**Pneumatic gripper for small sprues**

**Who needs it and why**
- Injection moulders whose robots pick small sprues out of the mould and drop them over a bin.
- Several grippers often share one end-of-arm tool, so each must be small and light. Warm sprues must not be bent or slip.

**What it must do**
- Hold sprues 2 to 4 mm thick, standing up to 0.5 mm off centre.
- Open at least 7 mm at the tips.
- Grip with 12 N, both jaws together, at 6 bar.
- Carry 0.15 kg.
- Grip when air is applied and let go when the line is vented. There is one air line, from an outside 3/2 valve, and no electrics.

**Size and mass**
- At most 55 mm long and 20 mm wide in any jaw position.
- At most 12 mm thick.
- Jaws reach at least 10 mm ahead of the body.
- At most 10 g.

**What it fits**
- Robot tool clamp: 10 mm round bore, 12 mm long.
- Air fitting: M5 x 0.8, at the rear, in line with the clamp.
- Existing flat brackets: one nominal 4 mm through hole on the centre line, 25.8 mm from the air-port face.

**Environment and life**
- 5 to 70 °C beside the mould; filtered air, oiled or dry.
- 5 million cycles.
- A workshop can replace worn seals and pads.

**Business**
- 1,500 a year.
- A mid-priced product: tooling must pay back at this volume, but reliable release matters more than the lowest price.

# The design

**A hole where the pivot wants to be**

The fixed interfaces take the best places. The 10 mm clamp and the M5 port fill the rear, and the bracket hole sits on the centre line, just where tongs would have their pivot.

I first consider jaws that slide. For 7 mm of opening each needs 3.5 mm of stroke. With a piston about 5 mm long on each side, that is 17 mm before any guide or return spring, in a width of 20 mm. Swinging jaws get their opening from a lever, so I choose those.

A common pivot would have to be a hollow journal round the 4 mm hole, with the two jaw hubs stacked on it at half thickness each. Instead each jaw gets its own pin, 5 mm beside the centre line and 2.2 mm ahead of the hole's centre. Both jaws then keep their full 3 mm of thickness, lie in one plane, and can be one shape turned over.

To drive them I could put one piston in line with the shank and spread the tails with a wedge. It would fit within 55 mm, but it ties the jaws together, so they would push an off-centre sprue to the middle. Two opposed pistons in a bore across the head share one chamber and push with equal force. Each jaw closes until it meets the sprue where it stands. 

The head becomes 16 mm wide, 8 mm thick and 19 mm long, with a round nose.

**What 6 mm of bore gives**

At 6 bar a 6 mm piston gives 0.6 x 28.3 = 17 N. When shut, the return spring takes about 3 N of that and the seal perhaps 1.5 N. The remaining 12.5 N acts 7.9 mm from the pivot and gives 99 N mm. I allow a tenth for friction at pin and tail, which leaves about 89 N mm per jaw.

The brief's 12 N is 6 N per jaw. At mid-pad, 11.3 mm from the pivot, that needs 68 N mm. At the tip, 17.8 mm out, it needs 107 N mm. So I have about 16 N in total at mid-pad and 10 N at the tips. A 5 mm bore gives only 11.8 N and falls short even at mid-pad. A 7 mm bore has a radius of 3.5 mm, and the recess over the pins has its floor 3.4 mm from the middle plane, so it would break through. A thicker head could hold it, but the bore's axis lies 5.8 mm behind the centre of the bracket hole, and 5.8 - 3.5 - 2 leaves only 0.3 mm of wall between the two. The brief names no place for its 12 N. I take it at mid-pad, where 2 x 89 / 11.3 gives the 16 N, so I keep the 6 mm bore in a head of 8 mm and leave it to the buyer whether the weaker tips will do.

The jaws swing 12.75° from open until the pads press on each other, for 1.8 mm of piston stroke. The flat end of each acetal piston presses on the rounded tail of its jaw, radius 1.2 mm. With 17 N on a 3 mm line, the contact pressure is about 70 MPa, which I estimate at 0.6 of yield beneath the surface at room temperature; for 70 °C and millions of cycles it has yet to be worked out.

A wedge of metal left standing in the slot limits both ends. Its rear flanks stop the opening jaws 4.8 mm behind their pivots, measured along the flank, so the stop position matters: 0.03 mm there moves each tip by 0.11 mm. Its tip stops a jaw that swings alone at 14.5°. At that point the piston has moved 2.06 mm and its seal is still 0.1 mm inside the unbroken part of the cylinder.

**Letting go of the sprue**

With one air line, a spring must open the jaws against the seals. A squeezed O-ring this size drags an estimated 2 to 3 N, as much as the spring can give. A lip seal drags about 0.5 N vented and perhaps 1.5 N at 6 bar, so I buy 6 x 3.5 x 1.5 lip seals.

The spring lies across the slot, 2.8 mm ahead of the pivots, with its ends seated in the jaws. With 0.43 mm stainless wire, 2.25 mm outside diameter and 24 active coils, its rate is 70,000 x 0.43⁴ / (8 x 1.82³ x 24) = 2.07 N/mm. Compressed from 16.9 to 14 mm it gives 6 N open, or 6 x 2.8 / 8.4 = 2 N at each piston. Shut and bowed, it gives about 8.4 N. It is too slender to stand free, so a 3 mm hole through the wedge guides it. This hole sits 0.3 mm back, so that the spring can bow in one arc.

The spring is the most heavily stressed piece. Shear in the wire reaches about 670 MPa when shut, and I estimate 810 MPa with bending, close to its fatigue limit. A larger one doesn't fit: its 2.4 mm seat already leaves only 0.3 mm of jaw on each side.

**Pieces and how they are made**

At 1,500 a year, machining from bar suits the metal parts; a casting tool would have few parts to pay for it. Body and jaws are aluminium 7075-T6, hard anodised for wear in the bore and pin holes. Steel jaws would add about 2 g and use up the mass allowance. The coat closes each hole by 0.025 mm, so I ream 0.03 mm oversize. It adds as much to the shank, which from 10 mm would grow to 10.025 mm and jam in the clamp's bore, so I turn it to 9.95 mm. The pins are bought, hardened and ground, 1.98 x 6 mm, and keep 0.025 mm of play.

The pin seats are blind at the back and open into a shallow recess at the front. A turned 6061-T6 cover, 12.9 mm across and 0.6 mm thick, closes them in. Its thickness is set by the cylinder below: 3.4 - 3.015 leaves a 0.385 mm wall, and a 1 mm cover would leave none.

The pads are silicone, which is soft, stands the heat and needs a mould in any case. They are 1.2 mm thick and hold by three headed studs that snap into stepped holes, as silicone bonds poorly to anodised aluminium.

Air runs from the M5 port through a 2 mm passage to the middle of the cylinder. There is no other line and no cable.

**In from the sides, out the same way**

Each piston, with its seal on, goes into its side of the body until it meets a small rib in the middle of the bore, which keeps the seal off the air passage. The right jaw, with its pad fitted, slides in from its side and its pin drops in from the recess. The spring goes in from the left, through the wedge. Then come the left jaw, its pin and the cover, on a weak adhesive kept off the pins.

For service, a hook in the chamfer under the cover's hole lifts it, and a magnet draws the pins.

**Check against the brief**

- Sprues 2 to 4 mm, 0.5 mm off centre: met from mid-pad to the tip; the thickest don't fit further back. Open, each pad stands 2.7 mm from the centre line at mid-pad, against 2.5 mm needed. Alone, a jaw can close just past the centre.
- Opening 7 mm: met, 7.8 mm.
- Grip 12 N: met at mid-pad, where I work out 16 N. It holds up to 15 mm from the pivot, so the last 3 mm of pad falls short, with 10 N at the tips. The buyer must say whether 12 N is needed there; if so, it takes about 6.5 mm of bore in a thicker head. To be confirmed on samples.
- Payload 0.15 kg: to be tested. With friction of 0.5, 12 N holds 6 N against a weight of 1.5 N, a factor of 4; at the tips it is 3.4.
- Grips on air, opens when vented: to be tested for seal break-out; the spring has 2 to 3 N at each piston.
- Length: met, 46.3 mm of 55 when open.
- Width: met, about 17.5 mm of 20 over the tails, both when shut and when one jaw overruns and the other stops short.
- Thickness: met, 10 mm of 12 at the shank and 8 mm at the head.
- Reach: met, 11.7 mm shut against 10.
- Mass: met, about 8 g of 10.
- Clamp: met, with 13.5 mm of full cylinder, 9.975 mm across with its coat. M5 port: met, M5 x 0.8 in line with the shank. Bracket hole: met, nominal 4 mm and 25.8 mm from the port face; the coat leaves 3.975 mm, so a full 4 mm pin would need it drilled larger.
- 5 to 70 °C: to be tested. The piston keeps about 0.05 mm of clearance when hot.
- Oiled or dry air: to be tested; NBR and acetal stand mineral oil, and in dry air the grease from assembly must serve the seals.
- 5 million cycles: to be tested. The spring's reserve is small, and a spring 0.3 mm too long, or one jaw that always runs to its overrun stop, would use it up. Before release the spring's maker must confirm 810 MPa for this life, and the order must limit the free length.
- Replaceable seals and pads: met; the pad studs are cut to free an old pad.
- Price: not costed; the mould for 3,000 pads a year must be quoted and its payback worked out.

design.py (build123d, millimetres) builds the pieces and their assembly, and ends with product, the parts list, where each made piece names the folder of its shop programs. Its other words: bodies: what moves as one, the first standing still; joins: how the copies of a body hold; joints: a tree, each at 0 in the pose drawn; stops: copies that meet at the end of a range; followers: pushed along until they touch; springs: their two ends; order: each copy with the way it comes from, and how far; show: about six seconds of the product at work; stands: false if it is held, hung or bolted down; mounted: what a wall, door or bench holds; part_of: the larger machine; carries: the load of its use; yearly: how many are made in a year; spec: the ratings, loads, sizes and flows of such a product; drives: what moves each axis; tools: tool points with their payload.

FILE: design.py
"""Miniature pneumatic sprue gripper with silicone pads: air closes the jaws, a spring opens them.

Two opposed pistons in a cross bore spread the tails of two jaws, each of which swings on a pin of its own.
The body's origin lies on its mounting hole, with the shank along +y; a jaw's origin lies on its pivot.
"""
from math import cos, pi, radians, sin, tan

from build123d import *


# Hard anodising, on every face of body and jaws but the port's thread
COAT = 0.025  # thickness; half of it grows outward, so a hole or a gap closes by this much
REAM_OVER = 0.03  # stock oversize of the reamers, which leaves room for the coat

# Body
SHANK_D = 9.95  # 9.975 once anodised: fits a standard 10 mm gripper clamp
SHANK_L = 15
HEAD_W = 16
HEAD_T = 8
HEAD_L = 19
SHOULDER_Y = 10.8
EDGE = 0.5  # chamfer round the head and at the end of the shank
MOUNT_D = 4
MOUNT_CHAMFER = 0.5  # on the back
RECESS_D = 13
RECESS_CHAMFER = 0.15
LIFT_CHAMFER = 0.4  # on the mounting hole, under the cover: a hook lifts the cover there for service
SLOT_T = 3.15  # leaves the jaws 0.1 of end play after anodising
PORT_Y = SHOULDER_Y + SHANK_L
NOSE_R = HEAD_W / 2
NOSE_Y = SHOULDER_Y - HEAD_L + NOSE_R
BEVEL = (SHANK_D - HEAD_T) / 2

# Air way
PORT_D = 5  # M5 x 0.8 port for a standard push-in fitting
PORT_PITCH = 0.8
PORT_DEPTH = 6
PORT_CORE_DEPTH = 8.5
PORT_CHAMFER = 0.1  # beyond the thread's major diameter
PASSAGE_D = 2
DRILL_POINT = 118
BORE_D = 6  # H8 once anodised: cylinder for 6 mm piston seals
BORE_REAMED = BORE_D + REAM_OVER
BORE_L = 10.2  # unbroken length in the middle of the head, which the seals never leave
RIB_D = 5.6  # rib between the two halves of the cylinder: it stops each piston with its seal clear of the air passage
RIB_W = 0.6
BORE_Y = SHOULDER_Y - 5
OPENING_D = 6.3
OPENING_LEAD = 0.1  # radial width of the lead-in at each opening
LEAD_ANGLE = 30
OPENING_DEPTH = (HEAD_W - BORE_L) / 2 - (OPENING_D - BORE_REAMED) / 2 / tan(radians(LEAD_ANGLE))

# Pivots
PIVOT_X = 5  # under the cover
PIVOT_Y = -2.2
PIN_SIZE = 2  # nominal
PIN_D = PIN_SIZE - 0.02  # hardened and ground precision pin, sold in steps of 0.01
PIN_L = 6
PIN_CHAMFER = 0.2
PIN_HOLE_D = PIN_SIZE + REAM_OVER  # in cheeks and jaw, 0.025 of play once anodised: with the cover off, a magnet draws the pin
PIN_PILOT_D = 1.8
PIN_PILOT_EXTRA = 0.5  # chip room under the reamer
PIN_SUNK = 0.3  # below the floor of the recess, for a pin that is 0.25 over length
JAW_HOLE_CHAMFER = 0.3
FUNNEL_R = 1.35  # leads a pin into its seat
FUNNEL_IN = 0.5  # off the seat toward the middle, as the wall of the recess guides the pin on the other side
FUNNEL = Vector(PIVOT_X, PIVOT_Y) - Vector(PIVOT_X, PIVOT_Y).normalized() * FUNNEL_IN

# Wedge left standing in the slot: its rear flanks stop the open jaws, its tip stops an overrun
FRONT_ANGLE = 19
REAR_ANGLE = 28
WEDGE_GAP = 1.95  # from a pivot to both of its flanks
WEDGE_TIP_Y = -6.6
WEDGE_KINK_Y = PIVOT_Y + WEDGE_GAP * sin(radians(REAR_ANGLE + FRONT_ANGLE) / 2) / cos(radians(REAR_ANGLE - FRONT_ANGLE) / 2)

# Jaw
OPEN = 11  # lean of the pad seat when vented
SHUT = 12.75  # swing at which the pads press on each other
SWING = 14.5  # to the overrun stop, which keeps a seal in the cylinder if one jaw swings alone
JAW_T = 3
SEAT_X = -3.3
BACK_X = 3.5
TIP_Y = -17.8
TIP_W = 0.8
TIP_R = 0.7
TAPER = 18
TAIL_Y = 9.2
TAIL_R = 0.6
TAIL_CHAMFER = 0.2
CAM_R = 1.2  # round end of the tail, on which the piston presses
CAM_X = 2.8
CAM_Y = TAIL_Y - CAM_R
CAM_RELIEF = 12
THROAT_R = 1.7
OPEN_STOP = 4.8  # from the pivot along the rear flank to where the open jaw rests
OVERRUN_STOP = 5.3  # and along the front flank to the wedge's tip
LAND_RELIEF = 1.25  # from each stop the jaw's edge falls away by this angle, so that the hub runs 0.1 clear of the wedge
HUB_R = 1.8
HUB_CHAMFER = 0.3  # leads the jaw into the slot
HUB_CHAMFER_L = 8  # with both run-outs
KNEE_Y = TIP_Y + (BACK_X - SEAT_X - TIP_W) / tan(radians(TAPER))

# Pad
PAD_T = 1.2
PAD_L = 13
PAD_EDGE_R = 0.3
STUDS = 3
STUD_PITCH = 5
STUD_FROM_TIP = 1.75
STUD_D = 1.6
STUD_END_R = 0.15
STUD_PROUD = 0.25
STUD_HOLE_D = 2
NECK_D = 1.2  # root of a stud, and its hole in the pad seat
NECK_L = 0.6
NECK_CHAMFER = 0.3  # leads the stud in
BARB_D = STUD_HOLE_D  # a head that fills the counterbore, with a ledge of 0.4 all round
BARB_L = 0.4
BARB_LEAD = 0.5
PULL_D = 1.1  # tail moulded on each stud, by which it is drawn through its neck, and which is then cut off
PULL_L = 9
STUD_YS = [TIP_Y + STUD_FROM_TIP + k * STUD_PITCH for k in range(STUDS)]
ON_BACK = Location((BACK_X, KNEE_Y, 0), (0, 0, -TAPER))  # the pad's origin in its jaw: at the knee, with x square to the tapered back
PAD_SEAT = Plane(ON_BACK.inverse() * Plane.YZ.offset(SEAT_X).location)

# Cover
COVER_D = RECESS_D - 0.1  # room for the anodising and the adhesive
COVER_T = 0.6
COVER_CHAMFER = 0.2
COVER_HOLE_CHAMFER = 0.1
RECESS_Z = HEAD_T / 2 - COVER_T
PIN_Z = RECESS_Z - PIN_SUNK - PIN_L

# Piston and seal
PISTON_D = BORE_D - 0.08  # still free at 80 C
PISTON_L = 4.9
PISTON_CHAMFER = 0.4  # leads the piston in, lands on the rib and lets the air between the pistons
ANVIL_D = 3.1  # flat on which the tail bears
CROWN_ANGLE = 30
CROWN_Z = PISTON_L - (PISTON_D - ANVIL_D) / 2 * tan(radians(CROWN_ANGLE))
GROOVE_D = 3.5  # gland for a pneumatic piston lip seal 6 x 3.5 x 1.5
GROOVE_W = 1.7
GROOVE_Z = 1.1
SEAL_H = 1.5
HEEL_D = 5.7  # only the lip touches the cylinder: it drags about 0.5 N vented and 1.5 N at 6 bar
LIP_D = 6.25  # free
LIP_BORE = 3.3  # free
LIP_T = 0.3
LIP_L = 0.9
LIP_EDGE = 0.15  # the sealing edges lie this far behind the face

# Return spring, across the slot ahead of the pivots, guided by both seats and the wedge.
# It gives 6 N open and 8.4 N shut, which is 2 N and 2.9 N at each piston.
SPRING_Y = -5
SPRING_D = 2.25
SPRING_WIRE = 0.43  # stock size of EN 10270-3 wire
SPRING_COILS = 24  # active, with closed and ground ends
SPRING_FREE = 16.9
SPRING_FITTED = 14
POCKET_D = 2.4  # seat in each jaw
POCKET_L = 4.15
POCKET_CHAMFER = 0.15
FLARE_D = 2.3  # widens the seat's mouth toward the tip, where the spring bends as the jaw shuts
FLARE_X = -0.1  # in the jaw, where it runs out into the seat
FLARE_Y = -2.85
GUIDE_D = 3  # hole through the wedge
GUIDE_Y = SPRING_Y + 0.3  # room for the spring to bow back in one arc as the jaws shut

# Ratings
AIR_BAR = 6
GRIP_N = 12  # both jaws together; after spring and friction they give 16 at mid-pad and 10 at the tips
PAYLOAD_KG = 0.15
PISTON_SPEED = 60  # mm/s, an estimate: valve and hose set it

AXIS_Z = SHANK_D / 2


def turned(point, angle):
    """A point of the xy plane, turned about the origin."""
    return Vector(*point).rotate(Axis.Z, angle)


def flank_x(y):
    """Half the width of the wedge."""
    angle = radians(REAR_ANGLE if y > WEDGE_KINK_Y else FRONT_ANGLE)
    return PIVOT_X - WEDGE_GAP / cos(angle) + (y - PIVOT_Y) * tan(angle)


def piston_x(swing):
    """Where the tail meets the piston, from the middle of the bore."""
    return PIVOT_X + turned((CAM_X, CAM_Y), OPEN - swing).X - CAM_R


def make_body():
    point = 1 / tan(radians(DRILL_POINT / 2))
    core_r, core_y = (PORT_D - PORT_PITCH) / 2, PORT_Y - PORT_CORE_DEPTH
    with BuildPart() as body:
        # Head
        with BuildSketch():
            with BuildLine():
                Polyline((-NOSE_R, NOSE_Y), (-NOSE_R, SHOULDER_Y), (NOSE_R, SHOULDER_Y), (NOSE_R, NOSE_Y))
                CenterArc((0, NOSE_Y), NOSE_R, 180, 180)
            make_face()
        extrude(amount=HEAD_T / 2, both=True)
        rims = body.edges().filter_by(Plane.XY).filter_by_position(Axis.Y, -HEAD_L, SHOULDER_Y - EDGE)
        chamfer(rims, EDGE)

        # Shank, bevelled down to both flats
        with BuildSketch(Plane.XZ.offset(-SHOULDER_Y)):
            Circle(SHANK_D / 2)
        extrude(amount=-SHANK_L)
        chamfer(body.edges().sort_by(Axis.Y)[-1], EDGE)
        with BuildSketch(Plane.YZ):
            Polygon((SHOULDER_Y, HEAD_T / 2), (SHOULDER_Y + 2 * BEVEL, HEAD_T / 2 + 2 * BEVEL), (SHOULDER_Y, HEAD_T / 2 + 2 * BEVEL), align=None)
            mirror(about=Plane.XZ)
        extrude(amount=SHANK_D / 2, both=True, mode=Mode.SUBTRACT)

        # Cylinder across the head, with a lead-in at each step and the rib in its middle
        lead = OPENING_LEAD / tan(radians(LEAD_ANGLE))
        with BuildSketch():
            with Locations((0, BORE_Y)):
                Polygon((0, 0), (HEAD_W / 2, 0), (HEAD_W / 2, OPENING_D / 2 + OPENING_LEAD), (HEAD_W / 2 - lead, OPENING_D / 2),
                        (HEAD_W / 2 - OPENING_DEPTH, OPENING_D / 2), (BORE_L / 2, BORE_REAMED / 2), (RIB_W / 2, BORE_REAMED / 2),
                        (RIB_W / 2, RIB_D / 2), (0, RIB_D / 2), align=None)
            mirror(about=Plane.YZ)
        revolve(axis=Axis((0, BORE_Y, 0), (1, 0, 0)), mode=Mode.SUBTRACT)

        # Port and air passage
        with BuildSketch():
            Polygon((0, BORE_Y), (PASSAGE_D / 2, BORE_Y), (PASSAGE_D / 2, core_y - (core_r - PASSAGE_D / 2) * point), (core_r, core_y),
                    (core_r, PORT_Y - PORT_DEPTH), (PORT_D / 2, PORT_Y - PORT_DEPTH), (PORT_D / 2, PORT_Y - PORT_CHAMFER),
                    (PORT_D / 2 + PORT_CHAMFER, PORT_Y), (0, PORT_Y), align=None)
        revolve(axis=Axis.Y, mode=Mode.SUBTRACT)

        # Slot for the jaws: it runs round the wedge and out into the cylinder
        with BuildSketch():
            with Locations((0, BORE_Y)):
                Rectangle(2 * HEAD_W, HEAD_L, align=(Align.CENTER, Align.MAX))
            flank = [(flank_x(y), y) for y in (WEDGE_TIP_Y, WEDGE_KINK_Y, BORE_Y)]
            Polygon(*flank, *[(-x, y) for x, y in reversed(flank)], align=None, mode=Mode.SUBTRACT)
        extrude(amount=SLOT_T / 2, both=True, mode=Mode.SUBTRACT)

        # Guide for the spring
        with Locations(Plane.YZ):
            with Locations((GUIDE_Y, 0)):
                Cylinder(GUIDE_D / 2, HEAD_W, mode=Mode.SUBTRACT)

        # Recess for the cover, and the mounting hole
        with Locations((0, 0, HEAD_T / 2)):
            Hole(RECESS_D / 2, COVER_T)
        chamfer(body.edges(Select.LAST).filter_by(GeomType.CIRCLE).sort_by(Axis.Z)[-1], RECESS_CHAMFER)
        with Locations(Plane.YX.offset(HEAD_T / 2)):
            CounterSinkHole(MOUNT_D / 2, MOUNT_D / 2 + MOUNT_CHAMFER, HEAD_T, 90)
        with Locations((0, 0, RECESS_Z)):
            CounterSinkHole(MOUNT_D / 2, MOUNT_D / 2 + LIFT_CHAMFER, HEAD_T, 90)

        # Blind seats for the pivot pins, each with its funnel
        with Locations((PIVOT_X, PIVOT_Y, RECESS_Z), (-PIVOT_X, PIVOT_Y, RECESS_Z)):
            CounterBoreHole(PIN_PILOT_D / 2, PIN_HOLE_D / 2, RECESS_Z - PIN_Z, RECESS_Z - PIN_Z + PIN_PILOT_EXTRA)
        with Locations((FUNNEL.X, FUNNEL.Y, RECESS_Z), (-FUNNEL.X, FUNNEL.Y, RECESS_Z)):
            Cone(0, FUNNEL_R, FUNNEL_R, align=(Align.CENTER, Align.CENTER, Align.MAX), mode=Mode.SUBTRACT)
    return body.part


def land(angle, stop):
    """The jaw's edge beside a flank that lies at that angle to it. The two touch at stop, toward the tail (+) or the tip (-).

    The play of the pin, which always bears outward, gives back what the coat takes there."""
    relief = -LAND_RELIEF if stop < 0 else LAND_RELIEF
    return Axis(turned((-WEDGE_GAP, stop), angle), turned((0, 1), angle + relief))


def lands():
    """One rests on the wedge when the jaw is open, the other at the overrun stop."""
    return land(-OPEN - REAR_ANGLE, OPEN_STOP), land(SWING - OPEN - FRONT_ANGLE, -OVERRUN_STOP)


def hub_edge():
    """The tangent to the hub between the two lands, toward the tail."""
    along = sum((edge.direction for edge in lands()), Vector()).normalized()
    return Axis(turned(along, 90) * (WEDGE_GAP - OPEN_STOP * tan(radians(LAND_RELIEF))), along)


def spring_floor():
    """The floor of the spring's seat, square to the spring when the jaw is open."""
    return Plane(turned((SPRING_FITTED / 2 - PIVOT_X, SPRING_Y - PIVOT_Y), -OPEN), z_dir=turned((-1, 0), -OPEN))


def jaw_outline():
    """Finger, tail, and the hub between the two lands."""
    open_land, shut_land = lands()
    hub = open_land.intersect(shut_land)
    inner_edge = Axis(Vector(CAM_X, CAM_Y) + turned((-CAM_R, 0), CAM_RELIEF), turned((0, 1), CAM_RELIEF))
    throat = open_land.intersect(inner_edge)
    cam_corner = inner_edge.intersect(Axis((0, TAIL_Y, 0), (1, 0, 0)))
    seat_start = shut_land.intersect(Axis((SEAT_X, 0, 0), (0, 1, 0)))
    with BuildSketch() as outline:
        Polygon((SEAT_X, TIP_Y), (SEAT_X + TIP_W, TIP_Y), (BACK_X, KNEE_Y), (BACK_X, TAIL_Y), cam_corner, throat,
                hub, seat_start, align=None)
        for corner, radius in (((BACK_X, TAIL_Y), TAIL_R), (cam_corner, CAM_R), (throat, THROAT_R), (hub, HUB_R)):
            fillet(outline.vertices().sort_by_distance(corner)[0], radius)
    return outline.sketch


def make_jaw():
    with BuildPart() as jaw:
        extrude(jaw_outline(), amount=JAW_T / 2, both=True)
        fillet(jaw.edges().filter_by(Axis.X).group_by(Axis.Y)[0], TIP_R)

        # Chamfers along the back of the tail and round its end
        with BuildLine():
            FilletPolyline((BACK_X, -TAIL_Y), (BACK_X, TAIL_Y), (0, TAIL_Y), radius=TAIL_R)
        with BuildSketch(Plane.XZ.offset(TAIL_Y)):
            with Locations((BACK_X, JAW_T / 2), (BACK_X, -JAW_T / 2)):
                RegularPolygon(TAIL_CHAMFER, 4)
        sweep(mode=Mode.SUBTRACT)

        # Lead-in chamfers on the hub
        with BuildSketch(Plane(hub_edge().position, x_dir=(0, 0, 1), z_dir=hub_edge().direction)):
            with Locations((JAW_T / 2, 0), (-JAW_T / 2, 0)):
                RegularPolygon(HUB_CHAMFER, 4)
        extrude(amount=HUB_CHAMFER_L / 2, both=True, mode=Mode.SUBTRACT)

        # Pivot hole
        with Locations(Plane.XY.offset(JAW_T / 2), Plane.YX.offset(JAW_T / 2)):
            CounterSinkHole(PIN_HOLE_D / 2, PIN_HOLE_D / 2 + JAW_HOLE_CHAMFER, JAW_T, 90)

        # Stepped holes for the studs of the pad
        with Locations(Plane.YZ.offset(BACK_X)):
            with Locations([(y, 0) for y in STUD_YS]):
                CounterBoreHole(NECK_D / 2, STUD_HOLE_D / 2, BACK_X - SEAT_X - NECK_L, BACK_X - SEAT_X)
        with Locations(Plane.ZY.offset(-SEAT_X)):
            with Locations([(0, y) for y in STUD_YS]):
                CounterSinkHole(NECK_D / 2, NECK_D / 2 + NECK_CHAMFER, NECK_L, 90)

        # Seat for the spring, with its lead-in and its flare
        with Locations(spring_floor().offset(POCKET_L)):
            CounterSinkHole(POCKET_D / 2, POCKET_D / 2 + POCKET_CHAMFER, POCKET_L, 90)
        with BuildSketch(Plane.YZ.offset(FLARE_X)):
            with Locations((FLARE_Y, 0)):
                Circle(FLARE_D / 2)
        extrude(amount=SEAT_X - FLARE_X, mode=Mode.SUBTRACT)
    return jaw.part


def make_pad():
    """Three studs are drawn through the jaw until their heads snap in behind the necks, and are cut just proud of its tapered back."""
    cut = Plane.YZ.offset(STUD_PROUD)
    studs = [(y, 0) for y in STUD_YS]
    on_base = (Align.CENTER, Align.CENTER, Align.MIN)
    with BuildPart() as pad:
        with BuildSketch(PAD_SEAT):
            with Locations((TIP_Y + PAD_L / 2, 0)):
                RectangleRounded(PAD_L, JAW_T, TIP_R)
        extrude(amount=-PAD_T)
        fillet(pad.faces().sort_by(Axis(PAD_SEAT.origin, PAD_SEAT.z_dir))[0].edges(), PAD_EDGE_R)

        # Necks
        with BuildSketch(PAD_SEAT):
            with Locations(studs):
                Circle(NECK_D / 2)
        extrude(amount=NECK_L)

        # Studs
        with BuildSketch(PAD_SEAT.offset(NECK_L)):
            with Locations(studs):
                Circle(STUD_D / 2)
        extrude(amount=BACK_X - SEAT_X)
        split(bisect_by=cut, keep=Keep.BOTTOM)
        fillet(pad.faces().filter_by(cut).edges(), STUD_END_R)

        # Heads
        with Locations(PAD_SEAT.offset(NECK_L)):
            with Locations(studs):
                Cylinder(BARB_D / 2, BARB_L, align=on_base)
                with Locations((0, 0, BARB_L)):
                    Cone(BARB_D / 2, STUD_D / 2 - STUD_END_R, BARB_LEAD, align=on_base)
        split(bisect_by=cut, keep=Keep.BOTTOM)
    return pad.part


def make_cover():
    with BuildPart() as cover:
        with BuildSketch():
            Circle(COVER_D / 2)
        extrude(amount=COVER_T)
        chamfer(cover.edges().sort_by(Axis.Z)[-1], COVER_CHAMFER)
        with Locations((0, 0, COVER_T)):
            CounterSinkHole(MOUNT_D / 2, MOUNT_D / 2 + COVER_HOLE_CHAMFER, COVER_T, 90)
    return cover.part


def make_piston():
    """The air acts at z = 0; the tail bears on the flat at the other end."""
    r = PISTON_D / 2
    with BuildPart() as piston:
        with BuildSketch(Plane.XZ):
            Polygon((0, 0), (r - PISTON_CHAMFER, 0), (r, PISTON_CHAMFER), (r, CROWN_Z), (ANVIL_D / 2, PISTON_L), (0, PISTON_L), align=None)
            with Locations((GROOVE_D / 2, GROOVE_Z)):
                Rectangle(r, GROOVE_W, align=Align.MIN, mode=Mode.SUBTRACT)
        revolve(axis=Axis.Z)
    return piston.part


def make_lip_seal():
    """The lips open toward the air, at z = 0."""
    # At its free size; fitted, its lips are bent in by gland and cylinder
    outer, inner, middle = LIP_D / 2, LIP_BORE / 2, (GROOVE_D + HEEL_D) / 4
    with BuildPart() as seal:
        with BuildSketch(Plane.XZ):
            Polygon((inner + LIP_EDGE, 0), (inner + LIP_T, 0), (middle - LIP_T / 2, LIP_L), (middle + LIP_T / 2, LIP_L), (outer - LIP_T, 0),
                    (outer - LIP_EDGE, 0), (outer, LIP_EDGE), (HEEL_D / 2, LIP_L), (HEEL_D / 2, SEAL_H), (GROOVE_D / 2, SEAL_H),
                    (GROOVE_D / 2, LIP_L), (inner, LIP_EDGE), align=None)
        revolve(axis=Axis.Z)
    return seal.part


def make_pivot_pin():
    with BuildPart() as pin:
        Cylinder(PIN_D / 2, PIN_L, align=(Align.CENTER, Align.CENTER, Align.MIN))
        chamfer(pin.edges().filter_by(GeomType.CIRCLE), PIN_CHAMFER)
    return pin.part


def make_spring():
    with BuildPart() as spring:
        with BuildSketch():
            Circle(SPRING_D / 2)
            Circle(SPRING_D / 2 - SPRING_WIRE, mode=Mode.SUBTRACT)
        extrude(amount=SPRING_FITTED)
    return spring.part


if __name__ == "__main__":
    jaw, pad, piston, seal, pin = make_jaw(), make_pad(), make_piston(), make_lip_seal(), make_pivot_pin()
    right = Location((0, 0, AXIS_Z))
    left = Location((0, 0, AXIS_Z), (0, 180, 0))  # the same pieces, turned over
    on_pivot = Location((PIVOT_X, PIVOT_Y, 0), (0, 0, OPEN))
    in_bore = Location((piston_x(0) - PISTON_L, BORE_Y, 0), (0, 90, 0))
    in_groove = Location((0, 0, GROOVE_Z + GROOVE_W - SEAL_H))
    assembly = Compound(children=[
        Location((0, 0, AXIS_Z)) * make_body(),  # Body-1
        Location((0, 0, AXIS_Z + RECESS_Z)) * make_cover(),  # Cover-1
        right * on_pivot * jaw,  # Jaw-1
        left * on_pivot * jaw,  # Jaw-2
        right * on_pivot * ON_BACK * pad,  # Pad-1
        left * on_pivot * ON_BACK * pad,  # Pad-2
        right * in_bore * piston,  # Piston-1
        left * in_bore * piston,  # Piston-2
        right * in_bore * in_groove * seal,  # Lip seal-1
        left * in_bore * in_groove * seal,  # Lip seal-2
        Location((PIVOT_X, PIVOT_Y, AXIS_Z + PIN_Z)) * pin,  # Pivot pin-1
        Location((-PIVOT_X, PIVOT_Y, AXIS_Z + PIN_Z)) * pin,  # Pivot pin-2
        Location((-SPRING_FITTED / 2, SPRING_Y, AXIS_Z), (0, 90, 0)) * make_spring(),  # Spring-1
    ])

ON_RIB = RIB_W / 2 + (PISTON_D - RIB_D) / 2 - PISTON_CHAMFER + PISTON_L - piston_x(0)  # a piston can go this little past its home
STROKE = piston_x(SWING) - piston_x(0)
SHUT_STROKE = piston_x(SHUT) - piston_x(0)
PISTON_N = AIR_BAR / 10 * pi * BORE_D**2 / 4
GRIP_ARM = -TIP_Y - PAD_L / 2  # from a pivot to the middle of its pad
GRIP = turned((SEAT_X - PAD_T, -GRIP_ARM), OPEN) + Vector(PIVOT_X, PIVOT_Y, AXIS_Z)
RIGHT, LEFT = SIDES = (("right", 1, 1), ("left", 2, -1))


def jaw_steps(side, n, way):
    """The pad is drawn onto its jaw. The jaw slides into the slot from its side until hub and tail lie on the wedge,
    which brings its hole within 0.15 of the seat, and the pin drops in from the recess."""
    return [{"group": f"{side} jaw", "steps": [{"put": [f"Jaw-{n}"]}, {"put": [f"Pad-{n}"], "from": list(turned((-way, 0), way * OPEN)), "travel": 6}]},
            {"put": [f"@{side} jaw"], "from": [way, 0, 0], "travel": 10},
            {"put": [f"Pivot pin-{n}"], "from": [0, 0, 1], "travel": 8}]


product = {
    "name": "Pneumatic sprue gripper with silicone pads",
    "yearly": 1500,
    "pieces": {
        "Body": {"folder": "body", "material": "aluminium 7075-T6", "finish": "#17171a anodised aluminium",
                 "threads": [{"male": False, "d": PORT_D, "pitch": PORT_PITCH, "from": [0, PORT_Y, 0], "to": [0, PORT_Y - PORT_DEPTH, 0]}]},
        "Cover": {"folder": "cover", "material": "aluminium 6061-T6", "finish": "#7c101e anodised aluminium"},
        "Jaw": {"folder": "jaw", "material": "aluminium 7075-T6", "finish": "#17171a anodised aluminium"},
        "Pad": {"folder": "pad", "material": "silicone", "finish": "#b6bbc1 translucent silicone"},
        "Piston": {"folder": "piston", "material": "acetal (POM)", "finish": "black plastic"},
        "Spring": {"folder": "spring", "material": "stainless spring steel 301", "finish": "stainless steel"},
        "Lip seal": {"bought": f"pneumatic piston lip seal {BORE_D} x {GROOVE_D} x {SEAL_H}, NBR 75 Shore A", "material": "rubber NBR", "finish": "black rubber", "grams": 0.02},
        "Pivot pin": {"bought": f"precision dowel pin {PIN_D:g} x {PIN_L}, hardened and ground", "material": "bearing steel 100Cr6", "finish": "steel"},
    },
    "bodies": {
        "head": ["Body-1", "Cover-1", "Pivot pin-1", "Pivot pin-2"],
        **{f"{side} piston": [f"Piston-{n}", f"Lip seal-{n}"] for side, n, way in SIDES},
        **{f"{side} jaw": [f"Jaw-{n}", f"Pad-{n}"] for side, n, way in SIDES},
    },
    "joins": [
        ["Cover-1", "Body-1", "glue"],  # a weak grade, kept off the pins: the cover bears no load, and is lifted for service
        *[[f"Pad-{n}", f"Jaw-{n}", "snap"] for side, n, way in SIDES],
    ],
    # Each range is that of one side alone; together, the jaws end on the work, or pad on pad at SHUT.
    # Nothing ties the jaws together: they settle on a sprue that stands off centre in its mould, and don't bend it.
    "joints": [
        *[{"name": f"{side} piston", "type": "slide", "on": "head", "moves": f"{side} piston",
           "at": [way * PISTON_L / 2, BORE_Y, AXIS_Z], "axis": [way, 0, 0], "range": [ON_RIB, STROKE]} for side, n, way in SIDES],
        *[{"name": f"{side} jaw", "type": "hinge", "on": "head", "moves": f"{side} jaw",
           "at": [way * PIVOT_X, PIVOT_Y, AXIS_Z], "axis": [0, 0, -way], "range": [0, SWING]} for side, n, way in SIDES],
    ],
    "followers": [{"joint": f"{side} jaw", "between": [f"Jaw-{n}", f"Piston-{n}"], "toward": -1} for side, n, way in SIDES],
    "stops": [
        # Outward, the wedge stops a piston through its jaw
        *[{"joint": f"{side} piston", "at": ON_RIB, "between": [f"Piston-{n}", "Body-1"]} for side, n, way in SIDES],
        *[{"joint": f"{side} piston", "at": STROKE, "between": [f"Piston-{n}", f"Jaw-{n}"]} for side, n, way in SIDES],
        *[{"joint": f"{side} jaw", "at": at, "between": [f"Jaw-{n}", "Body-1"]} for side, n, way in SIDES for at in (0, SWING)],
    ],
    "springs": [{"copy": "Spring-1", "from": ["left jaw", [-SPRING_FITTED / 2, SPRING_Y, AXIS_Z]], "to": ["right jaw", [SPRING_FITTED / 2, SPRING_Y, AXIS_Z]]}],
    # Supply: filtered air at 6 bar from an outside 3/2 valve, through the M5 port to both pistons. There are no electrics.
    # The pistons share one chamber and can't be commanded apart; rated is pressure times area, before seal and spring
    "drives": [{"joint": f"{side} piston", "by": ["Body-1", f"Piston-{n}"], "rated": PISTON_N, "peak": PISTON_N, "speed": PISTON_SPEED, "brake": False} for side, n, way in SIDES],
    "tools": [{"on": "Pad-1", "at": list(GRIP), "payload_kg": PAYLOAD_KG}],  # the work is held between both pads
    # Seals, cylinder, spring, pins and hubs are greased as they go in, and the pad seats stay dry; the grease is no piece
    "order": [
        {"put": ["Body-1"]},
        *[step for side, n, way in SIDES for step in (
            {"group": f"{side} piston", "steps": [{"put": [f"Piston-{n}"]}, {"put": [f"Lip seal-{n}"], "from": [way, 0, 0], "travel": 5}]},
            {"put": [f"@{side} piston"], "from": [way, 0, 0], "travel": 10})],
        *jaw_steps(*RIGHT),
        {"put": ["Spring-1"], "from": [-1, 0, 0], "travel": 18},
        *jaw_steps(*LEFT),
        {"put": ["Cover-1"], "from": [0, 0, 1], "travel": 3},
    ],
    "show": [
        {"move": {"right piston": SHUT_STROKE, "left piston": SHUT_STROKE}, "seconds": 1.5},
        {"move": {"right piston": 0, "left piston": 0}, "seconds": 1.5},
        {"move": {"right piston": SHUT_STROKE, "left piston": SHUT_STROKE}, "seconds": 1.5},
        {"move": {"right piston": 0, "left piston": 0}, "seconds": 1.5},
    ],
    "stands": False,
    "mounted": ["Body-1"],
    "part_of": "end-of-arm tool of a moulding robot",
    "carries": [{"on": ["Pad-1", "Pad-2"], "newtons": PAYLOAD_KG * 9.81, "way": [0, -1, 0]}],
    "spec": {
        "grams": 8,
        "size": [46.3, None, SHANK_D],  # open; 45.7 long when shut
        "mates": [["Body-1", f"M{PORT_D}"]],
        # The air ends in the chamber between the pistons, and leaves again by the port
        "flows": [{"of": "air", "bar": AIR_BAR, "in": [0, PORT_Y - 1, AXIS_Z], "out": [0, BORE_Y + BORE_D / 2 - 1, AXIS_Z]}],
        # Each pad is tried with the force of both, twice its share
        "loads": [{"in": "Body-1", "bar": AIR_BAR},
                  *[{"on": f"Pad-{n}", "newtons": GRIP_N, "way": [way, 0, 0], "at": [way * GRIP.X, GRIP.Y, GRIP.Z]} for side, n, way in SIDES]],
        "work": [{"drive": f"{side} piston", "by": "fluid", "out": f"{side} jaw", "travel": SWING, "newtons": GRIP_N / 2 * GRIP_ARM, "rated": PISTON_N}
                 for side, n, way in SIDES],
    },
}
